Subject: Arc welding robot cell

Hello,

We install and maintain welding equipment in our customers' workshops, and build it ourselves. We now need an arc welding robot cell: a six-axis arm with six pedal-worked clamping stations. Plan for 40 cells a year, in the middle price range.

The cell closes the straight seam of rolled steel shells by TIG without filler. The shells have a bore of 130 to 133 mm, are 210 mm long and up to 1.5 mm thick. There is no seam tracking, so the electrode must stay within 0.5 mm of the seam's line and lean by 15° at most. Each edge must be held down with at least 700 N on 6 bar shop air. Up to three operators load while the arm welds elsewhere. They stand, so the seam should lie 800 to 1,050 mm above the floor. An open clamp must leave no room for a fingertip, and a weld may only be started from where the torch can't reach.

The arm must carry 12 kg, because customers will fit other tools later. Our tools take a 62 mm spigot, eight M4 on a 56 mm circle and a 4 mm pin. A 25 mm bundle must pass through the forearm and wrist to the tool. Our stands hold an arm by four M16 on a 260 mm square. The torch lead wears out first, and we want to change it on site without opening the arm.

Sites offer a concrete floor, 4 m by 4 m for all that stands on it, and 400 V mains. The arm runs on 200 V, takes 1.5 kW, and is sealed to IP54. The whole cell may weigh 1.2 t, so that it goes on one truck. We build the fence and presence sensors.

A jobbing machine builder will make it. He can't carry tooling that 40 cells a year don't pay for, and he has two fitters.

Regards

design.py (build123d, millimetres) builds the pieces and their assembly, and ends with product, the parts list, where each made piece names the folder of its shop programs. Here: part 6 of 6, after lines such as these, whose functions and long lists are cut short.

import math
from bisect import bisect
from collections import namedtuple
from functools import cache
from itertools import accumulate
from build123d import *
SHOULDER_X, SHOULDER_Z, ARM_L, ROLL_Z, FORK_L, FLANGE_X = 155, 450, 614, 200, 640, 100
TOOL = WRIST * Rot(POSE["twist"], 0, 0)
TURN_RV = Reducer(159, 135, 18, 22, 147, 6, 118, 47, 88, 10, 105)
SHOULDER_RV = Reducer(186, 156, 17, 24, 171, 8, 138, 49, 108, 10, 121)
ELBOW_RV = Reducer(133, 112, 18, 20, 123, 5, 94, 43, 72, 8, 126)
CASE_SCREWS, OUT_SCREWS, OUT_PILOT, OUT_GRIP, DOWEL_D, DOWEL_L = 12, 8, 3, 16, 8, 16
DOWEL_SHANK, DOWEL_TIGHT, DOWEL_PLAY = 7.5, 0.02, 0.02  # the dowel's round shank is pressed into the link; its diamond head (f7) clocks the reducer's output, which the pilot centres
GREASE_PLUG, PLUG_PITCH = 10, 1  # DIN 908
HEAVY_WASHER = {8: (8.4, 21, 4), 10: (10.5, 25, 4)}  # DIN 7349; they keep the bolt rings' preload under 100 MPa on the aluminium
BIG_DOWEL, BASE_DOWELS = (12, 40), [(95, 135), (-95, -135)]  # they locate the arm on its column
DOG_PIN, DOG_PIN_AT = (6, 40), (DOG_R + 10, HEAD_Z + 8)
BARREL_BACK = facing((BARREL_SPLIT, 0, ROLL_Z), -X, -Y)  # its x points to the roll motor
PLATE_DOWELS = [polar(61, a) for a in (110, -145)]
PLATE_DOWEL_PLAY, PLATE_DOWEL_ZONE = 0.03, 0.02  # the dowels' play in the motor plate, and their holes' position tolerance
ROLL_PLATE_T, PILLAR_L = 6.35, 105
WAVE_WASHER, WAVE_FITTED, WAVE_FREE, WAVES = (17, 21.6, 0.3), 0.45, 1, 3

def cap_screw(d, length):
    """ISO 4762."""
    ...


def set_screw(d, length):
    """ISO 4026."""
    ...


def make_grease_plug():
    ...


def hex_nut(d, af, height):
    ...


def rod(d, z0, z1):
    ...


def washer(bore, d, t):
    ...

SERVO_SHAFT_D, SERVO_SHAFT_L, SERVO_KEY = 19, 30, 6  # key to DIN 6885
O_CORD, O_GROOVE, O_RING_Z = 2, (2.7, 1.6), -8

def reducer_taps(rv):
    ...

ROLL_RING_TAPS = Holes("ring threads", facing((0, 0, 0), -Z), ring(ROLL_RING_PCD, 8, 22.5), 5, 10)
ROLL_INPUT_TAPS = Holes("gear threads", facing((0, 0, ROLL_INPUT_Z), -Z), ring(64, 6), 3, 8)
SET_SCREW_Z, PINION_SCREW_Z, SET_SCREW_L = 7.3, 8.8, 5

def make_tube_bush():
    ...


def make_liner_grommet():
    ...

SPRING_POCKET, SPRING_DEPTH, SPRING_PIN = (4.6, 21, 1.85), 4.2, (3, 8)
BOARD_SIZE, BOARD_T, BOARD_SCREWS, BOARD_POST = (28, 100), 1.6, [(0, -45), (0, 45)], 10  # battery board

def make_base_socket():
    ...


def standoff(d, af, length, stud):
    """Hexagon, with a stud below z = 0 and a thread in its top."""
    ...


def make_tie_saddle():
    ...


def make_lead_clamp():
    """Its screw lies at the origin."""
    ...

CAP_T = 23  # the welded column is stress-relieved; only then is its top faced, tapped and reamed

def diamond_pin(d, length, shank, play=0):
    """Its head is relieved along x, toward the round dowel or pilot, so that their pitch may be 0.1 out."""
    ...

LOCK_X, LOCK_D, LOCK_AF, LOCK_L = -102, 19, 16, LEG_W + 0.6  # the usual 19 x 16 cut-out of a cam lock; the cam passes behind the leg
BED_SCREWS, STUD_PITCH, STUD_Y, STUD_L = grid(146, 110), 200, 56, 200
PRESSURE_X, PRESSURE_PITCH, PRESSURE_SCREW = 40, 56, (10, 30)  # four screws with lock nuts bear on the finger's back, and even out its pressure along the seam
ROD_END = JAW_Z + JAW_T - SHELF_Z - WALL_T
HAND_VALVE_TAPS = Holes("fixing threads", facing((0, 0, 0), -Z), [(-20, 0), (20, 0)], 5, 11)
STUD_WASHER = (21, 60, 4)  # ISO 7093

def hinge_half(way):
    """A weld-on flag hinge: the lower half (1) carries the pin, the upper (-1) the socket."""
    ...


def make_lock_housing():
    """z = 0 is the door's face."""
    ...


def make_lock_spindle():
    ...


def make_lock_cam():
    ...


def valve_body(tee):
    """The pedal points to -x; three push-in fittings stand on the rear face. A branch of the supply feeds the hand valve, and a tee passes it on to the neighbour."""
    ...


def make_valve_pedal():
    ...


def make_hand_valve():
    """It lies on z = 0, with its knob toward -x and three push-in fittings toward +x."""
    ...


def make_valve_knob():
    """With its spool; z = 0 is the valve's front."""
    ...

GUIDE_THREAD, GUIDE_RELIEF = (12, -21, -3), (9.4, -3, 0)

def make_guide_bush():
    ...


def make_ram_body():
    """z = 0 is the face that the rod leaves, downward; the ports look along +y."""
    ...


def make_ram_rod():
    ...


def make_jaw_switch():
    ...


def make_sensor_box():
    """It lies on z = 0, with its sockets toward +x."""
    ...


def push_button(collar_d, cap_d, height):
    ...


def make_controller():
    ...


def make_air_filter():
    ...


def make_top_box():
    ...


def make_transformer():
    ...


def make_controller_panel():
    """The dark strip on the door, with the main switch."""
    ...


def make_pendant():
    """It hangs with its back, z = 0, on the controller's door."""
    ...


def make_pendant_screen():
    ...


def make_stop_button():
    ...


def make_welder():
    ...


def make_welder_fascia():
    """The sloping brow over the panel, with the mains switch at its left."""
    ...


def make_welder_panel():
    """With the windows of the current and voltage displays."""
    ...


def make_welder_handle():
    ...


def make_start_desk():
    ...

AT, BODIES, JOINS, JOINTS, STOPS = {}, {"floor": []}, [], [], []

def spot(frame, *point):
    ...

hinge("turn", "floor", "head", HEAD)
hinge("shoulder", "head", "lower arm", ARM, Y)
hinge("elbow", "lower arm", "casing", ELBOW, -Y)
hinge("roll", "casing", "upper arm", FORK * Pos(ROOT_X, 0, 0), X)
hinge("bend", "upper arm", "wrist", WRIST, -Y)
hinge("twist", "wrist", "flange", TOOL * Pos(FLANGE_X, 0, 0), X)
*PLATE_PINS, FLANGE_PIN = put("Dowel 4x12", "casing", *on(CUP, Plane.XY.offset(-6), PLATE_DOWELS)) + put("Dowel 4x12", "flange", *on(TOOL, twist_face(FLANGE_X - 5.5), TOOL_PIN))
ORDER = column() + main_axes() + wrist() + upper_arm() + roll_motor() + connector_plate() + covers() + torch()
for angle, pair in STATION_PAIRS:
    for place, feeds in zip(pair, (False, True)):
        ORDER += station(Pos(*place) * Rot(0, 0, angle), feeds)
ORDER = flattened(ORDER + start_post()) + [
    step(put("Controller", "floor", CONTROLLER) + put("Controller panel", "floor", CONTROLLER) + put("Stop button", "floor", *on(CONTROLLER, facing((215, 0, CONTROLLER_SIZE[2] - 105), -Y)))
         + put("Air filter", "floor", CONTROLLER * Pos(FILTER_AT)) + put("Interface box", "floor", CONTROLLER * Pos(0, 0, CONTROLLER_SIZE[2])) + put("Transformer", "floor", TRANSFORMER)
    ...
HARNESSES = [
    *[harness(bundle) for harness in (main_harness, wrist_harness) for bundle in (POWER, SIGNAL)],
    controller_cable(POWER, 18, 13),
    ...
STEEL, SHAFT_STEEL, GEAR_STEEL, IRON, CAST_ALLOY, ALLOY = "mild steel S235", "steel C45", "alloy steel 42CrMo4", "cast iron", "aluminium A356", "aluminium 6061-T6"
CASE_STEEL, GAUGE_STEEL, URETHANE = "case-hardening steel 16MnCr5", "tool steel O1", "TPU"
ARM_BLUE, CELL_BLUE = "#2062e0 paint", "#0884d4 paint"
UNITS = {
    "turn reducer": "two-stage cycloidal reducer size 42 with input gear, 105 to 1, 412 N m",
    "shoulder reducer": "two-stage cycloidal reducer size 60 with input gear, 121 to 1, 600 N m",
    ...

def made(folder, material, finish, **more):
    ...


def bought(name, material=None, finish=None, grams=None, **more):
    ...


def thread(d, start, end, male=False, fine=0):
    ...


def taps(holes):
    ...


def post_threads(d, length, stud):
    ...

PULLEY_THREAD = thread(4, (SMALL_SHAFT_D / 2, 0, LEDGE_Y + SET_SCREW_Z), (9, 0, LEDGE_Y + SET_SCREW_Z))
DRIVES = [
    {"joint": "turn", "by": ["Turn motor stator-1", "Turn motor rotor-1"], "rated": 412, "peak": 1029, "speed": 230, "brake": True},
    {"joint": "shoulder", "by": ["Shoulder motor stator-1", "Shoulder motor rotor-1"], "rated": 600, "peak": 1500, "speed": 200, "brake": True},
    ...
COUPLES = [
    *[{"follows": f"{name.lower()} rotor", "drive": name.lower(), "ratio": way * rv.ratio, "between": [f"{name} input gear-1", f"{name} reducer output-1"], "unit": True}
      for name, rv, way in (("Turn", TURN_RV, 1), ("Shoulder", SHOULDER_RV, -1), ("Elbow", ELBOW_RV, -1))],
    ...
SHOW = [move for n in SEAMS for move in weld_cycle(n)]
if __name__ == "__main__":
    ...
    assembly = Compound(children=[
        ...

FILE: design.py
        *[at * make_base_socket() for at in AT["Base socket"]],  # Base socket
        *[at * make_liner_grommet() for at in AT["Liner grommet"]],  # Liner grommet
        *[at * make_tube_bush() for at in AT["Guide tube bush"]],  # Guide tube bush
        *[at * cap_screw(5, 10) for at in AT["Earth stud"]],  # Earth stud
        *[at * standoff(3, 5.5, BOARD_POST, 4) for at in AT["Board post"]],  # Board post
        *[at * standoff(5, 10, PILLAR_L, 16) for at in AT["Cover pillar"]],  # Cover pillar
        *[at * make_tie_saddle() for at in AT["Tie saddle"]],  # Tie saddle
        *[at * make_lead_clamp() for at in AT["Lead clamp"]],  # Lead clamp
        *[at * make_grease_plug() for at in AT["Grease plug"]],  # Grease plug
        *[at * diamond_pin(DOWEL_D, DOWEL_L, DOWEL_SHANK, DOWEL_PLAY) for at in AT["Dowel 8x16"]],  # Dowel 8x16
        *[at * rod(4, 0, 12) for at in AT["Dowel 4x12"]],  # Dowel 4x12
        *[at * rod(SPRING_PIN[0], 0, SPRING_PIN[1]) for at in AT["Dowel 3x8"]],  # Dowel 3x8
        *[at * rod(BIG_DOWEL[0], 0, BIG_DOWEL[1]) for at in AT["Dowel 12x40"]],  # Dowel 12x40
        *[at * diamond_pin(*BIG_DOWEL, CAP_T) for at in AT["Diamond pin"]],  # Diamond pin
        *[at * washer(DOG_PIN[0] - 2.4, *DOG_PIN) for at in AT["Spring pin"]],  # Spring pin
        *[at * set_screw(4, SET_SCREW_L) for at in AT["Set screw"]],  # Set screw
        *[at * washer(4.3, 14, 1) for at in AT["Pulley washer"]],  # Pulley washer
        *[at * washer(4.3, 12, 1) for at in AT["Washer M4"]],  # Washer M4
        *[at * washer(*STUD_WASHER) for at in AT["Washer M20"]],  # Washer M20
        *[at * washer(*HEAVY_WASHER[8]) for at in AT["Heavy washer M8"]],  # Heavy washer M8
        *[at * washer(*HEAVY_WASHER[10]) for at in AT["Heavy washer M10"]],  # Heavy washer M10
        *[at * hinge_half(1) for at in AT["Hinge pin half"]],  # Hinge pin half
        *[at * hinge_half(-1) for at in AT["Hinge socket half"]],  # Hinge socket half
        *[at * make_lock_housing() for at in AT["Lock housing"]],  # Lock housing
        *[at * make_lock_spindle() for at in AT["Lock spindle"]],  # Lock spindle
        *[at * make_lock_cam() for at in AT["Lock cam"]],  # Lock cam
        *[at * hex_nut(LOCK_D, 24, 4) for at in AT["Lock nut"]],  # Lock nut
        *[at * valve_body(False) for at in AT["Pedal valve"]],  # Pedal valve
        *[at * valve_body(True) for at in AT["Pedal valve with tee"]],  # Pedal valve with tee
        *[at * make_valve_pedal() for at in AT["Pedal"]],  # Pedal
        *[at * make_hand_valve() for at in AT["Hand valve"]],  # Hand valve
        *[at * make_valve_knob() for at in AT["Valve knob"]],  # Valve knob
        *[at * make_ram_body() for at in AT["Cylinder"]],  # Cylinder
        *[at * make_ram_rod() for at in AT["Piston rod"]],  # Piston rod
        *[at * make_jaw_switch() for at in AT["Jaw switch"]],  # Jaw switch
        *[at * make_sensor_box() for at in AT["Sensor box"]],  # Sensor box
        *[at * make_start_desk() for at in AT["Start desk"]],  # Start desk
        *[at * push_button(24, 40, 30) for at in AT["Desk stop button"]],  # Desk stop button
        *[at * push_button(29, 23, 10) for at in AT["Reset button"]],  # Reset button
        *[at * push_button(29, 23, 12) for at in AT["Start button"]],  # Start button
        *[at * make_guide_bush() for at in AT["Guide bush"]],  # Guide bush
        *[at * rod(20, -STUD_L, 0) for at in AT["Levelling stud"]],  # Levelling stud
        *[at * cap_screw(*PRESSURE_SCREW) for at in AT["Pressure screw"]],  # Pressure screw
        *[at * hex_nut(10, 16, 8.4) for at in AT["Nut M10"]],  # Nut M10
        *[at * hex_nut(12, 18, 10.8) for at in AT["Nut M12"]],  # Nut M12
        *[at * hex_nut(20, 30, 20) for at in AT["Weld nut"]],  # Weld nut
        *[at * hex_nut(20, 30, 18) for at in AT["Nut M20"]],  # Nut M20
        *[at * make_controller() for at in AT["Controller"]],  # Controller
        *[at * make_controller_panel() for at in AT["Controller panel"]],  # Controller panel
        *[at * make_air_filter() for at in AT["Air filter"]],  # Air filter
        *[at * make_top_box() for at in AT["Interface box"]],  # Interface box
        *[at * make_transformer() for at in AT["Transformer"]],  # Transformer
        *[at * make_stop_button() for at in AT["Stop button"]],  # Stop button
        *[at * make_pendant() for at in AT["Pendant"]],  # Pendant
        *[at * make_pendant_screen() for at in AT["Pendant screen"]],  # Pendant screen
        *[at * push_button(18, 30, 22) for at in AT["Pendant stop button"]],  # Pendant stop button
        *[at * make_welder() for at in AT["Welding source"]],  # Welding source
        *[at * make_welder_fascia() for at in AT["Welding source fascia"]],  # Welding source fascia
        *[at * make_welder_panel() for at in AT["Welding source panel"]],  # Welding source panel
        *[at * push_button(14, 18, 16) for at in AT["Welding source knob"]],  # Welding source knob
        *[at * make_welder_handle() for at in AT["Welding source handle"]],  # Welding source handle
        *[at * cap_screw(3, 6) for at in AT["Screw M3x6"]],  # Screw M3x6
        *[at * cap_screw(3, 12) for at in AT["Screw M3x12"]],  # Screw M3x12
        *[at * cap_screw(3, 14) for at in AT["Screw M3x14"]],  # Screw M3x14
        *[at * cap_screw(3, 20) for at in AT["Screw M3x20"]],  # Screw M3x20
        *[at * cap_screw(4, 8) for at in AT["Screw M4x8"]],  # Screw M4x8
        *[at * cap_screw(4, 10) for at in AT["Screw M4x10"]],  # Screw M4x10
        *[at * cap_screw(4, 12) for at in AT["Screw M4x12"]],  # Screw M4x12
        *[at * cap_screw(4, 16) for at in AT["Screw M4x16"]],  # Screw M4x16
        *[at * cap_screw(5, 10) for at in AT["Screw M5x10"]],  # Screw M5x10
        *[at * cap_screw(5, 12) for at in AT["Screw M5x12"]],  # Screw M5x12
        *[at * cap_screw(5, 14) for at in AT["Screw M5x14"]],  # Screw M5x14
        *[at * cap_screw(5, 20) for at in AT["Screw M5x20"]],  # Screw M5x20
        *[at * cap_screw(5, 25) for at in AT["Screw M5x25"]],  # Screw M5x25
        *[at * cap_screw(5, 30) for at in AT["Screw M5x30"]],  # Screw M5x30
        *[at * cap_screw(5, 40) for at in AT["Screw M5x40"]],  # Screw M5x40
        *[at * cap_screw(6, 12) for at in AT["Screw M6x12"]],  # Screw M6x12
        *[at * cap_screw(6, 14) for at in AT["Screw M6x14"]],  # Screw M6x14
        *[at * cap_screw(6, 25) for at in AT["Screw M6x25"]],  # Screw M6x25
        *[at * cap_screw(6, 35) for at in AT["Screw M6x35"]],  # Screw M6x35
        *[at * cap_screw(6, 60) for at in AT["Screw M6x60"]],  # Screw M6x60
        *[at * cap_screw(6, 80) for at in AT["Screw M6x80"]],  # Screw M6x80
        *[at * cap_screw(8, 12) for at in AT["Screw M8x12"]],  # Screw M8x12
        *[at * cap_screw(8, 16) for at in AT["Screw M8x16"]],  # Screw M8x16
        *[at * cap_screw(8, 25) for at in AT["Screw M8x25"]],  # Screw M8x25
        *[at * cap_screw(8, 35) for at in AT["Screw M8x35"]],  # Screw M8x35
        *[at * cap_screw(8, 40) for at in AT["Screw M8x40"]],  # Screw M8x40
        *[at * cap_screw(10, 20) for at in AT["Screw M10x20"]],  # Screw M10x20
        *[at * cap_screw(10, 30) for at in AT["Screw M10x30"]],  # Screw M10x30
        *[at * cap_screw(10, 35) for at in AT["Screw M10x35"]],  # Screw M10x35
        *[at * cap_screw(16, 45) for at in AT["Screw M16x45"]],  # Screw M16x45
    ])

    product = {
        "name": "Arc welding robot cell",
        "yearly": 40,
        "pieces": {
            "Floor plate": made("floor_plate", STEEL, CELL_BLUE),
            "Column tube": made("column_tube", STEEL, CELL_BLUE),
            "Cap plate": made("cap_plate", STEEL, CELL_BLUE),
            "Base": made("base", IRON, ARM_BLUE),
            "Turning head": made("turning_head", IRON, ARM_BLUE),
            "Lower arm": made("lower_arm", CAST_ALLOY, ARM_BLUE),
            "Elbow casing": made("elbow_casing", CAST_ALLOY, ARM_BLUE),
            "Motor cover": made("motor_cover", CAST_ALLOY, ARM_BLUE),
            "Upper arm": made("upper_arm", CAST_ALLOY, ARM_BLUE),
            "Left cover": made("left_cover", CAST_ALLOY, ARM_BLUE),
            "Right cover": made("right_cover", CAST_ALLOY, ARM_BLUE),
            "Wrist body": made("wrist_body", CAST_ALLOY, ARM_BLUE),
            "Left gasket": made("left_gasket", "rubber NBR", "black rubber"),
            "Right gasket": made("right_gasket", "rubber NBR", "black rubber"),
            "Connector plate": made("connector_plate", STEEL, "zinc steel"),
            "Battery board": made("battery_board", "FR4", "green plastic"),
            "Transport bracket": made("transport_bracket", STEEL, "#f5b400 paint"),
            "Harness support": made("harness_support", STEEL, "black paint"),
            "Head support": made("head_support", STEEL, "black paint"),
            "Harness post": made("harness_post", STEEL, "black paint"),
            "Elbow support": made("elbow_support", STEEL, "black paint"),
            "Buffer": made("buffer", URETHANE, "black rubber"),
            "Turn buffer": made("turn_buffer", URETHANE, "black rubber"),
            "Stop dog": made("stop_dog", SHAFT_STEEL, "blackened steel"),
            "Felt ring": made("felt_ring", "felt", "dark grey felt"),
            "Slot seal": made("slot_seal", "foam", "black rubber"),
            "Notch seal": made("notch_seal", "foam", "black rubber"),
            "Roll gear": made("roll_gear", GEAR_STEEL, "steel"),
            "Roll pinion": made("roll_pinion", GEAR_STEEL, "steel"),
            "Roll motor plate": made("roll_motor_plate", STEEL, "zinc steel"),
            "Guide tube": made("guide_tube", "stainless steel 304", "stainless steel"),
            "Liner": made("liner", "acetal (POM)", "black plastic"),
            "Rear cable holder": made("rear_cable_holder", STEEL, "black paint"),
            "Motor mount": made("motor_mount", STEEL, "zinc steel"),
            "Bend shaft": made("bend_shaft", GEAR_STEEL, "steel"),
            "Bend bearing plate": made("bend_bearing_plate", ALLOY, "aluminium"),
            "Bearing housing": made("bearing_housing", SHAFT_STEEL, "blackened steel"),
            "Twist shaft": made("twist_shaft", GEAR_STEEL, "steel"),
            "Twist pinion": made("twist_pinion", CASE_STEEL, "steel"),
            "Input spacer": made("input_spacer", SHAFT_STEEL, "steel"),
            "Twist gear": made("twist_gear", GEAR_STEEL, "steel"),
            "Split gear": made("split_gear", GEAR_STEEL, "steel"),
            "Gear spring": made("gear_spring", "spring steel", "steel"),
            "Clamp ring": made("clamp_ring", STEEL, "steel"),
            "Tool flange": made("tool_flange", SHAFT_STEEL, "zinc steel"),
            "Seal ring": made("seal_ring", ALLOY, ARM_BLUE),
            "Torch bracket": made("torch_bracket", ALLOY, "aluminium"),
            "Torch clamp": made("torch_clamp", ALLOY, "aluminium"),
            "Table top": made("table_top", STEEL, CELL_BLUE),
            "Leg": made("leg", STEEL, CELL_BLUE),
            "Foot": made("foot", STEEL, CELL_BLUE),
            "Cross rail": made("cross_rail", STEEL, CELL_BLUE),
            "Side rail": made("side_rail", STEEL, CELL_BLUE),
            "Back panel": made("back_panel", STEEL, CELL_BLUE),
            "Side panel": made("side_panel", STEEL, CELL_BLUE),
            "Door stop": made("door_stop", STEEL, CELL_BLUE),
            "Door": made("door", STEEL, CELL_BLUE),
            "Pedal plate": made("pedal_plate", STEEL, CELL_BLUE),
            "Riser": made("riser", STEEL, CELL_BLUE),
            "Head bed": made("head_bed", STEEL, "blackened steel"),
            "Head side": made("head_side", STEEL, "blackened steel"),
            "Head back": made("head_back", STEEL, "blackened steel"),
            "Head shelf": made("head_shelf", STEEL, "blackened steel"),
            "Mandrel": made("mandrel", STEEL, "blackened steel"),
            "End stop": made("end_stop", STEEL, "blackened steel"),
            "Jaw": made("jaw", STEEL, "blackened steel"),
            "Jaw guard": made("jaw_guard", STEEL, "blackened steel"),
            "Guide rod": made("guide_rod", SHAFT_STEEL, "chrome", threads=[thread(GUIDE_THREAD[0], (0, 0, GUIDE_THREAD[1]), (0, 0, GUIDE_THREAD[2]), True)]),
            "Backing bar": made("backing_bar", "copper", "copper"),
            "Finger": made("finger", "copper", "copper"),
            "Setting blade": made("setting_blade", GAUGE_STEEL, "blackened steel"),
            "Post foot": made("post_foot", STEEL, CELL_BLUE),
            "Post tube": made("post_tube", STEEL, CELL_BLUE),
            "Post top": made("post_top", STEEL, CELL_BLUE),

            "Turn reducer case": bought(UNITS["turn reducer"], "steel", ARM_BLUE, 3300),
            "Turn reducer output": bought(UNITS["turn reducer"], "steel", "steel", 2700, threads=taps(reducer_taps(TURN_RV))),
            "Turn input gear": bought(UNITS["turn reducer"], "steel", "steel", 220),
            "Turn O-ring": bought(f"O-ring {TURN_RV.spigot_d - 2 * O_CORD} x 2, NBR 70", "rubber NBR", "black rubber", 2),
            "Turn motor stator": bought(UNITS["turn motor"], "steel", "black paint", 4000),
            "Turn motor rotor": bought(UNITS["turn motor"], "steel", "steel", 1300, threads=[thread(6, (0, 0, SERVO_SHAFT_L), (0, 0, SERVO_SHAFT_L - 18))]),
            "Turn motor brake": bought(UNITS["turn motor"], "steel", "black paint", 1400),
            "Turn motor encoder": bought(UNITS["turn motor"], "aluminium", "black paint", 300),
            "Shoulder reducer case": bought(UNITS["shoulder reducer"], "steel", ARM_BLUE, 4900),
            "Shoulder reducer output": bought(UNITS["shoulder reducer"], "steel", "steel", 4000, threads=taps(reducer_taps(SHOULDER_RV))),
            "Shoulder input gear": bought(UNITS["shoulder reducer"], "steel", "steel", 220),
            "Shoulder O-ring": bought(f"O-ring {SHOULDER_RV.spigot_d - 2 * O_CORD} x 2, NBR 70", "rubber NBR", "black rubber", 2),
            "Shoulder motor stator": bought(UNITS["shoulder motor"], "steel", "black paint", 5300),
            "Shoulder motor rotor": bought(UNITS["shoulder motor"], "steel", "steel", 1900, threads=[thread(6, (0, 0, SERVO_SHAFT_L), (0, 0, SERVO_SHAFT_L - 18))]),
            "Shoulder motor brake": bought(UNITS["shoulder motor"], "steel", "black paint", 1400),
            "Shoulder motor encoder": bought(UNITS["shoulder motor"], "aluminium", "black paint", 300),
            "Elbow reducer case": bought(UNITS["elbow reducer"], "steel", ARM_BLUE, 2100),
            "Elbow reducer output": bought(UNITS["elbow reducer"], "steel", "steel", 1700, threads=taps(reducer_taps(ELBOW_RV))),
            "Elbow input gear": bought(UNITS["elbow reducer"], "steel", "steel", 220),
            "Elbow O-ring": bought(f"O-ring {ELBOW_RV.spigot_d - 2 * O_CORD} x 2, NBR 70", "rubber NBR", "black rubber", 2),
            "Elbow motor stator": bought(UNITS["elbow motor"], "steel", "black paint", 2700),
            "Elbow motor rotor": bought(UNITS["elbow motor"], "steel", "steel", 900, threads=[thread(6, (0, 0, SERVO_SHAFT_L), (0, 0, SERVO_SHAFT_L - 18))]),
            "Elbow motor brake": bought(UNITS["elbow motor"], "steel", "black paint", 1400),
            "Elbow motor encoder": bought(UNITS["elbow motor"], "aluminium", "black paint", 300),
            "Roll motor stator": bought(UNITS["roll motor"], "steel", "black paint", 330),
            "Roll motor rotor": bought(UNITS["roll motor"], "steel", "steel", 90),
            "Roll motor brake": bought(UNITS["roll motor"], "steel", "black paint", 260),
            "Roll motor encoder": bought(UNITS["roll motor"], "PBT-GF30", "black plastic", 50),
            "Wrist motor stator": bought(UNITS["wrist motor"], "steel", "black paint", 270),
            "Wrist motor rotor": bought(UNITS["wrist motor"], "steel", "steel", 75),
            "Wrist motor brake": bought(UNITS["wrist motor"], "steel", "black paint", 260),
            "Wrist motor encoder": bought(UNITS["wrist motor"], "PBT-GF30", "black plastic", 50),
            "Roll reducer ring": bought(UNITS["roll reducer"], "steel", "steel", 740, threads=taps(ROLL_RING_TAPS)),
            "Roll reducer output": bought(UNITS["roll reducer"], "steel", "steel", 1450),
            "Roll wave generator": bought(UNITS["roll reducer"], "steel", "steel", 500, threads=taps(ROLL_INPUT_TAPS)),
            "Bend reducer ring": bought(UNITS["bend reducer"], "steel", "steel", 250),
            "Bend reducer output": bought(UNITS["bend reducer"], "steel", "steel", 120),
            "Bend wave generator": bought(UNITS["bend reducer"], "steel", "steel", 80),
            "Bevel pinion": bought("bevel pinion, module 1, 16 teeth, case-hardened, D bore 6", "steel", "steel", 6),
            "Bevel gear": bought("bevel gear, module 1, 32 teeth, case-hardened, D bore 8", "steel", "steel", 26),
            "Bend motor pulley": bought("timing pulley HTD 3M, 32 teeth, flanged, bore 8", "aluminium", "aluminium", 25, threads=[PULLEY_THREAD]),
            "Twist motor pulley": bought("timing pulley HTD 3M, 18 teeth, flanged, bore 8", "aluminium", "aluminium", 10, threads=[PULLEY_THREAD]),
            "Bend pulley": bought("timing pulley HTD 3M, 30 teeth, D bore 10", "aluminium", "aluminium", 16),
            "Twist pulley": bought("timing pulley HTD 3M, 72 teeth, D bore 10", "aluminium", "aluminium", 62),
            "Bend belt": bought("timing belt round-tooth 3 mm, 6 wide, endless, 642 long, 214 teeth", "rubber", "black rubber", 9, flexible=True),
            "Twist belt": bought("timing belt round-tooth 3 mm, 8 wide, endless, 789 long, 263 teeth", "rubber", "black rubber", 14, flexible=True),
            "Bearing 686 inner ring": bought("BEARING 686"),
            "Bearing 686 outer ring": bought("BEARING 686"),
            "Bearing 608 inner ring": bought("BEARING 608"),
            "Bearing 608 outer ring": bought("BEARING 608"),
            "Needle bearing": bought("drawn cup needle bearing HK1010, 10 x 14 x 10", "steel", "steel", 4),
            "Bearing 6803 inner ring": bought("BEARING 6803"),
            "Bearing 6803 outer ring": bought("BEARING 6803"),
            "Bearing 6902 inner ring": bought("BEARING 6902"),
            "Bearing 6902 outer ring": bought("BEARING 6902"),
            "Bearing 6810 inner ring": bought("ball bearing 6810-2RS, 50 x 65 x 7", "steel", "steel", 26),
            "Bearing 6810 outer ring": bought("ball bearing 6810-2RS, 50 x 65 x 7", "steel", "steel", 26),
            "Crossed roller inner ring": bought("crossed roller bearing 90 x 106 x 8", "steel", "steel", 60),
            "Crossed roller outer ring": bought("crossed roller bearing 90 x 106 x 8", "steel", "steel", 60),
            "Front wrist seal": bought("shaft seal 100 x 110 x 5", "rubber NBR", "black rubber", 12),
            "Rear wrist seal": bought("shaft seal 55 x 65 x 5", "rubber NBR", "black rubber", 7),
            "Guide tube seal": bought("shaft seal 54 x 64 x 5", "rubber NBR", "black rubber", 7),
            "Liner seal": bought("shaft seal 32 x 50 x 7", "rubber NBR", "black rubber", 12),
            "End cap": bought("sealing end cap 24 x 7", "rubber NBR", "black rubber", 4),
            "Snap ring": bought("snap ring for a 56 mm shaft, 1.5 thick", "spring steel", "blackened steel", 5, flexible=True),
            "Bore snap ring": bought("snap ring for bores SB 28, 1.2 thick", "spring steel", "blackened steel", 1.3, flexible=True),
            "Wave washer": bought(f"wave spring washer 17 x 21.6 x 0.3, {WAVES} waves, {WAVE_FREE} high when free, 42 N at {WAVE_FITTED}", "spring steel", "steel", 0.3, flexible=True),
            "Shim 8x14": bought("shim washer DIN988 8 x 14 x 0.5, picked in steps of 0.05", "steel", "steel", 0.4),
            "Shim 6x12": bought("shim washer DIN988 6 x 12 x 0.5, picked in steps of 0.05", "steel", "steel", 0.3),
            "Torch body": bought(UNITS["torch"], "brass", "black plastic", 550),
            "Torch gland": bought(UNITS["torch"], "aluminium", "aluminium", 40),
            "Torch boot": bought(UNITS["torch"], "rubber", "black rubber", 25),
            "Torch cup": bought(UNITS["torch"], "ceramic", "#f0a090 paint", 15),
            "Tungsten electrode": bought(UNITS["torch"], "tungsten", "steel"),
            "Base socket": bought("heavy-duty socket 10B, modular insert with 6 contacts of 16 A and 34 of 10 A, bulkhead housing with latch", "aluminium", "grey paint", 160),
            "Liner grommet": bought("pipe grommet for a 32 mm tube in a 50 mm hole", "rubber", "black rubber", 16),
            "Guide tube bush": bought("conduit end bush for a 50 mm bore", "PA6", "black plastic", 6),
            "Earth stud": bought("ISO4762 M5x10"),
            "Board post": bought("hexagon standoff M3 x 10, male and female", "steel", "zinc steel", 2, threads=post_threads(3, BOARD_POST, 4)),
            "Cover pillar": bought("hexagon standoff M5 x 105, male and female", "steel", "zinc steel", 70, threads=post_threads(5, PILLAR_L, 16)),
            "Tie saddle": bought("cable tie mount for an M5 screw", "PA6", "white plastic", 2),
            "Lead clamp": bought("nylon loop clamp 21 for an M5 screw", "PA6", "white plastic", 5),
            "Grease plug": bought("screw plug DIN908 M10x1 with captive seal", "steel", "zinc steel", 8, threads=[thread(GREASE_PLUG, (0, 0, 0), (0, 0, -8), True, PLUG_PITCH)]),
            "Dowel 8x16": bought("hardened and ground dowel pin 8 m6 x 16 with diamond head f7", "steel", "steel", 5),
            "Dowel 4x12": bought("ISO2338 4x12"),
            "Dowel 3x8": bought("ISO2338 3x8"),
            "Dowel 12x40": bought("hardened dowel pin ISO8734 12 x 40", "steel", "steel", 35),
            "Diamond pin": bought("hardened diamond locating pin 12 x 40", "steel", "steel", 30),
            "Spring pin": bought("heavy spring pin 6 x 40", "spring steel", "blackened steel", 5),
            "Set screw": bought("ISO4026 M4x5"),
            "Pulley washer": bought("large washer 4.3 x 14 x 1", "steel", "zinc steel", 1),
            "Washer M4": bought("large washer ISO7093 M4, 12 x 1", "steel", "zinc steel", 1),
            "Washer M20": bought("large washer ISO7093 M20, 60 x 4", "steel", "zinc steel", 78),
            "Heavy washer M8": bought("heavy washer DIN7349 8.4 x 21 x 4, 300 HV", "steel", "blackened steel", 9),
            "Heavy washer M10": bought("heavy washer DIN7349 10.5 x 25 x 4, 300 HV", "steel", "blackened steel", 13),
            "Hinge pin half": bought(UNITS["hinge"], STEEL, CELL_BLUE, 30),
            "Hinge socket half": bought(UNITS["hinge"], STEEL, CELL_BLUE, 24),
            "Lock housing": bought(UNITS["lock"], "zinc", "chrome", 70, threads=[thread(LOCK_D, (0, 0, 0), (0, 0, -LOCK_L), True, fine=1)]),
            "Lock spindle": bought(UNITS["lock"], "steel", "chrome", 62),
            "Lock cam": bought(UNITS["lock"], "steel", "zinc steel", 28),
            "Lock nut": bought(UNITS["lock"], "steel", "zinc steel", 7, threads=[thread(LOCK_D, (0, 0, 0), (0, 0, 4), fine=1)]),
            "Pedal valve": bought(UNITS["valve"], "aluminium", "light grey paint", 600),
            "Pedal valve with tee": bought(UNITS["valve"], "aluminium", "light grey paint", 610),
            "Pedal": bought(UNITS["valve"], "aluminium", "light grey paint", 110),
            "Hand valve": bought(UNITS["hand valve"], "aluminium", "black paint", 230, threads=taps(HAND_VALVE_TAPS)),
            "Valve knob": bought(UNITS["hand valve"], "aluminium", "black plastic", 25),
            "Cylinder": bought(UNITS["cylinder"], "aluminium", "aluminium", 610),
            "Piston rod": bought(UNITS["cylinder"], "stainless steel", "stainless steel", 190, threads=[thread(10, (0, 0, ROD_END), (0, 0, ROD_END + 16))]),
            "Jaw switch": bought("clip-in cylinder switch 24 V, PNP, weld-field immune, with spatter-proof lead and M8 plug", "PA6", "black plastic", 4),
            "Sensor box": bought("passive sensor distribution box 24 V, IP67: four M8 inputs, one M12 outlet", "PA6", "black plastic", 90),
            "Start desk": bought(UNITS["desk"], "aluminium", "light grey paint", 1100),
            "Desk stop button": bought(UNITS["desk"], "ABS", "red plastic", 30),
            "Reset button": bought(UNITS["desk"], "ABS", "blue plastic", 10),
            "Start button": bought(UNITS["desk"], "ABS", "green plastic", 10),
            "Guide bush": bought("headed guide bush 20 x 26 x 76, steel with a self-lubricating bronze lining", "steel", "steel", 150),
            "Levelling stud": bought("ROD M20x200"),
            "Pressure screw": bought("ISO4762 M10x30", finish="zinc steel"),
            "Nut M10": bought("ISO4032 M10", finish="zinc steel"),
            "Nut M12": bought("ISO4032 M12"),
            "Weld nut": bought("hexagon weld nut M20, plain steel", STEEL, CELL_BLUE, 70, threads=[thread(20, (0, 0, 0), (0, 0, 20))]),
            "Nut M20": bought("ISO4032 M20"),
            "Controller": bought(UNITS["controller"], "steel", "#d8d8cc paint", 100000),
            "Controller panel": bought(UNITS["controller"], "ABS", "dark grey plastic", 400),
            "Air filter": bought(UNITS["controller"], "ABS", "black plastic", 150),
            "Interface box": bought(UNITS["controller"], "steel", "#f6f4f4 paint", 6000),
            "Transformer": bought(UNITS["controller"], "steel", "#0880a8 paint", 28000),
            "Stop button": bought(UNITS["controller"], "ABS", "red plastic", 40),
            "Pendant": bought(UNITS["controller"], "ABS", "grey plastic", 900),
            "Pendant screen": bought(UNITS["controller"], "glass", "white plastic", 25),
            "Pendant stop button": bought(UNITS["controller"], "ABS", "red plastic", 15),
            "Welding source": bought(UNITS["welder"], "steel", "#14222c paint", 38000),
            "Welding source fascia": bought(UNITS["welder"], "ABS", "#b8bcc0 paint", 150),
            "Welding source panel": bought(UNITS["welder"], "aluminium", "#14506a paint", 400),
            "Welding source knob": bought(UNITS["welder"], "ABS", "grey plastic", 5),
            "Welding source handle": bought(UNITS["welder"], "PA6", "orange plastic", 150),
            **{name: bought(name.replace("Screw", "ISO4762")) for name in AT if name.startswith("Screw")},
        },
        "bodies": BODIES,
        "joins": JOINS,
        "joints": JOINTS,
        "stops": STOPS,
        "couples": COUPLES,
        "drives": DRIVES,
        "tools": [{"on": "Tool flange-1", "at": spot(TOOL, FLANGE_X, 0, 0), "payload_kg": 12}],
        "tolerances": {name: {"features": [{"at": spot(level.location, x, y, 0), "size": "H7", "position": PLATE_DOWEL_ZONE} for x, y in PLATE_DOWELS]}
                       for name, level in (("Elbow casing", BARREL_BACK.offset(-3)), ("Roll motor plate", Plane.XY.offset(3)))},
        "harnesses": HARNESSES,
        "order": ORDER,
        "show": SHOW,
        "stands": False,
        # Column, stations and start post are anchored to the floor; controller and welding source only stand on it
        "mounted": ["Floor plate-1", *[name for name in BODIES["floor"] if name.startswith("Foot-")], "Post foot-1", "Controller-1", "Welding source-1"],
        # IP54 is the arm's: lip and foam seals, a grommet and a felt ring shut its cable ways.
        "spec": {"grams": 1049000, "volts": 200, "watts": 1500, "ip": 54, "mates": [["Tool flange-1", "PCD 56"], ["Base-1", "holes 260"]],
                 "loads": [{"on": "Tool flange-1", "newtons": 118}, {"on": "Backing bar-1", "newtons": 2340}]},
    }
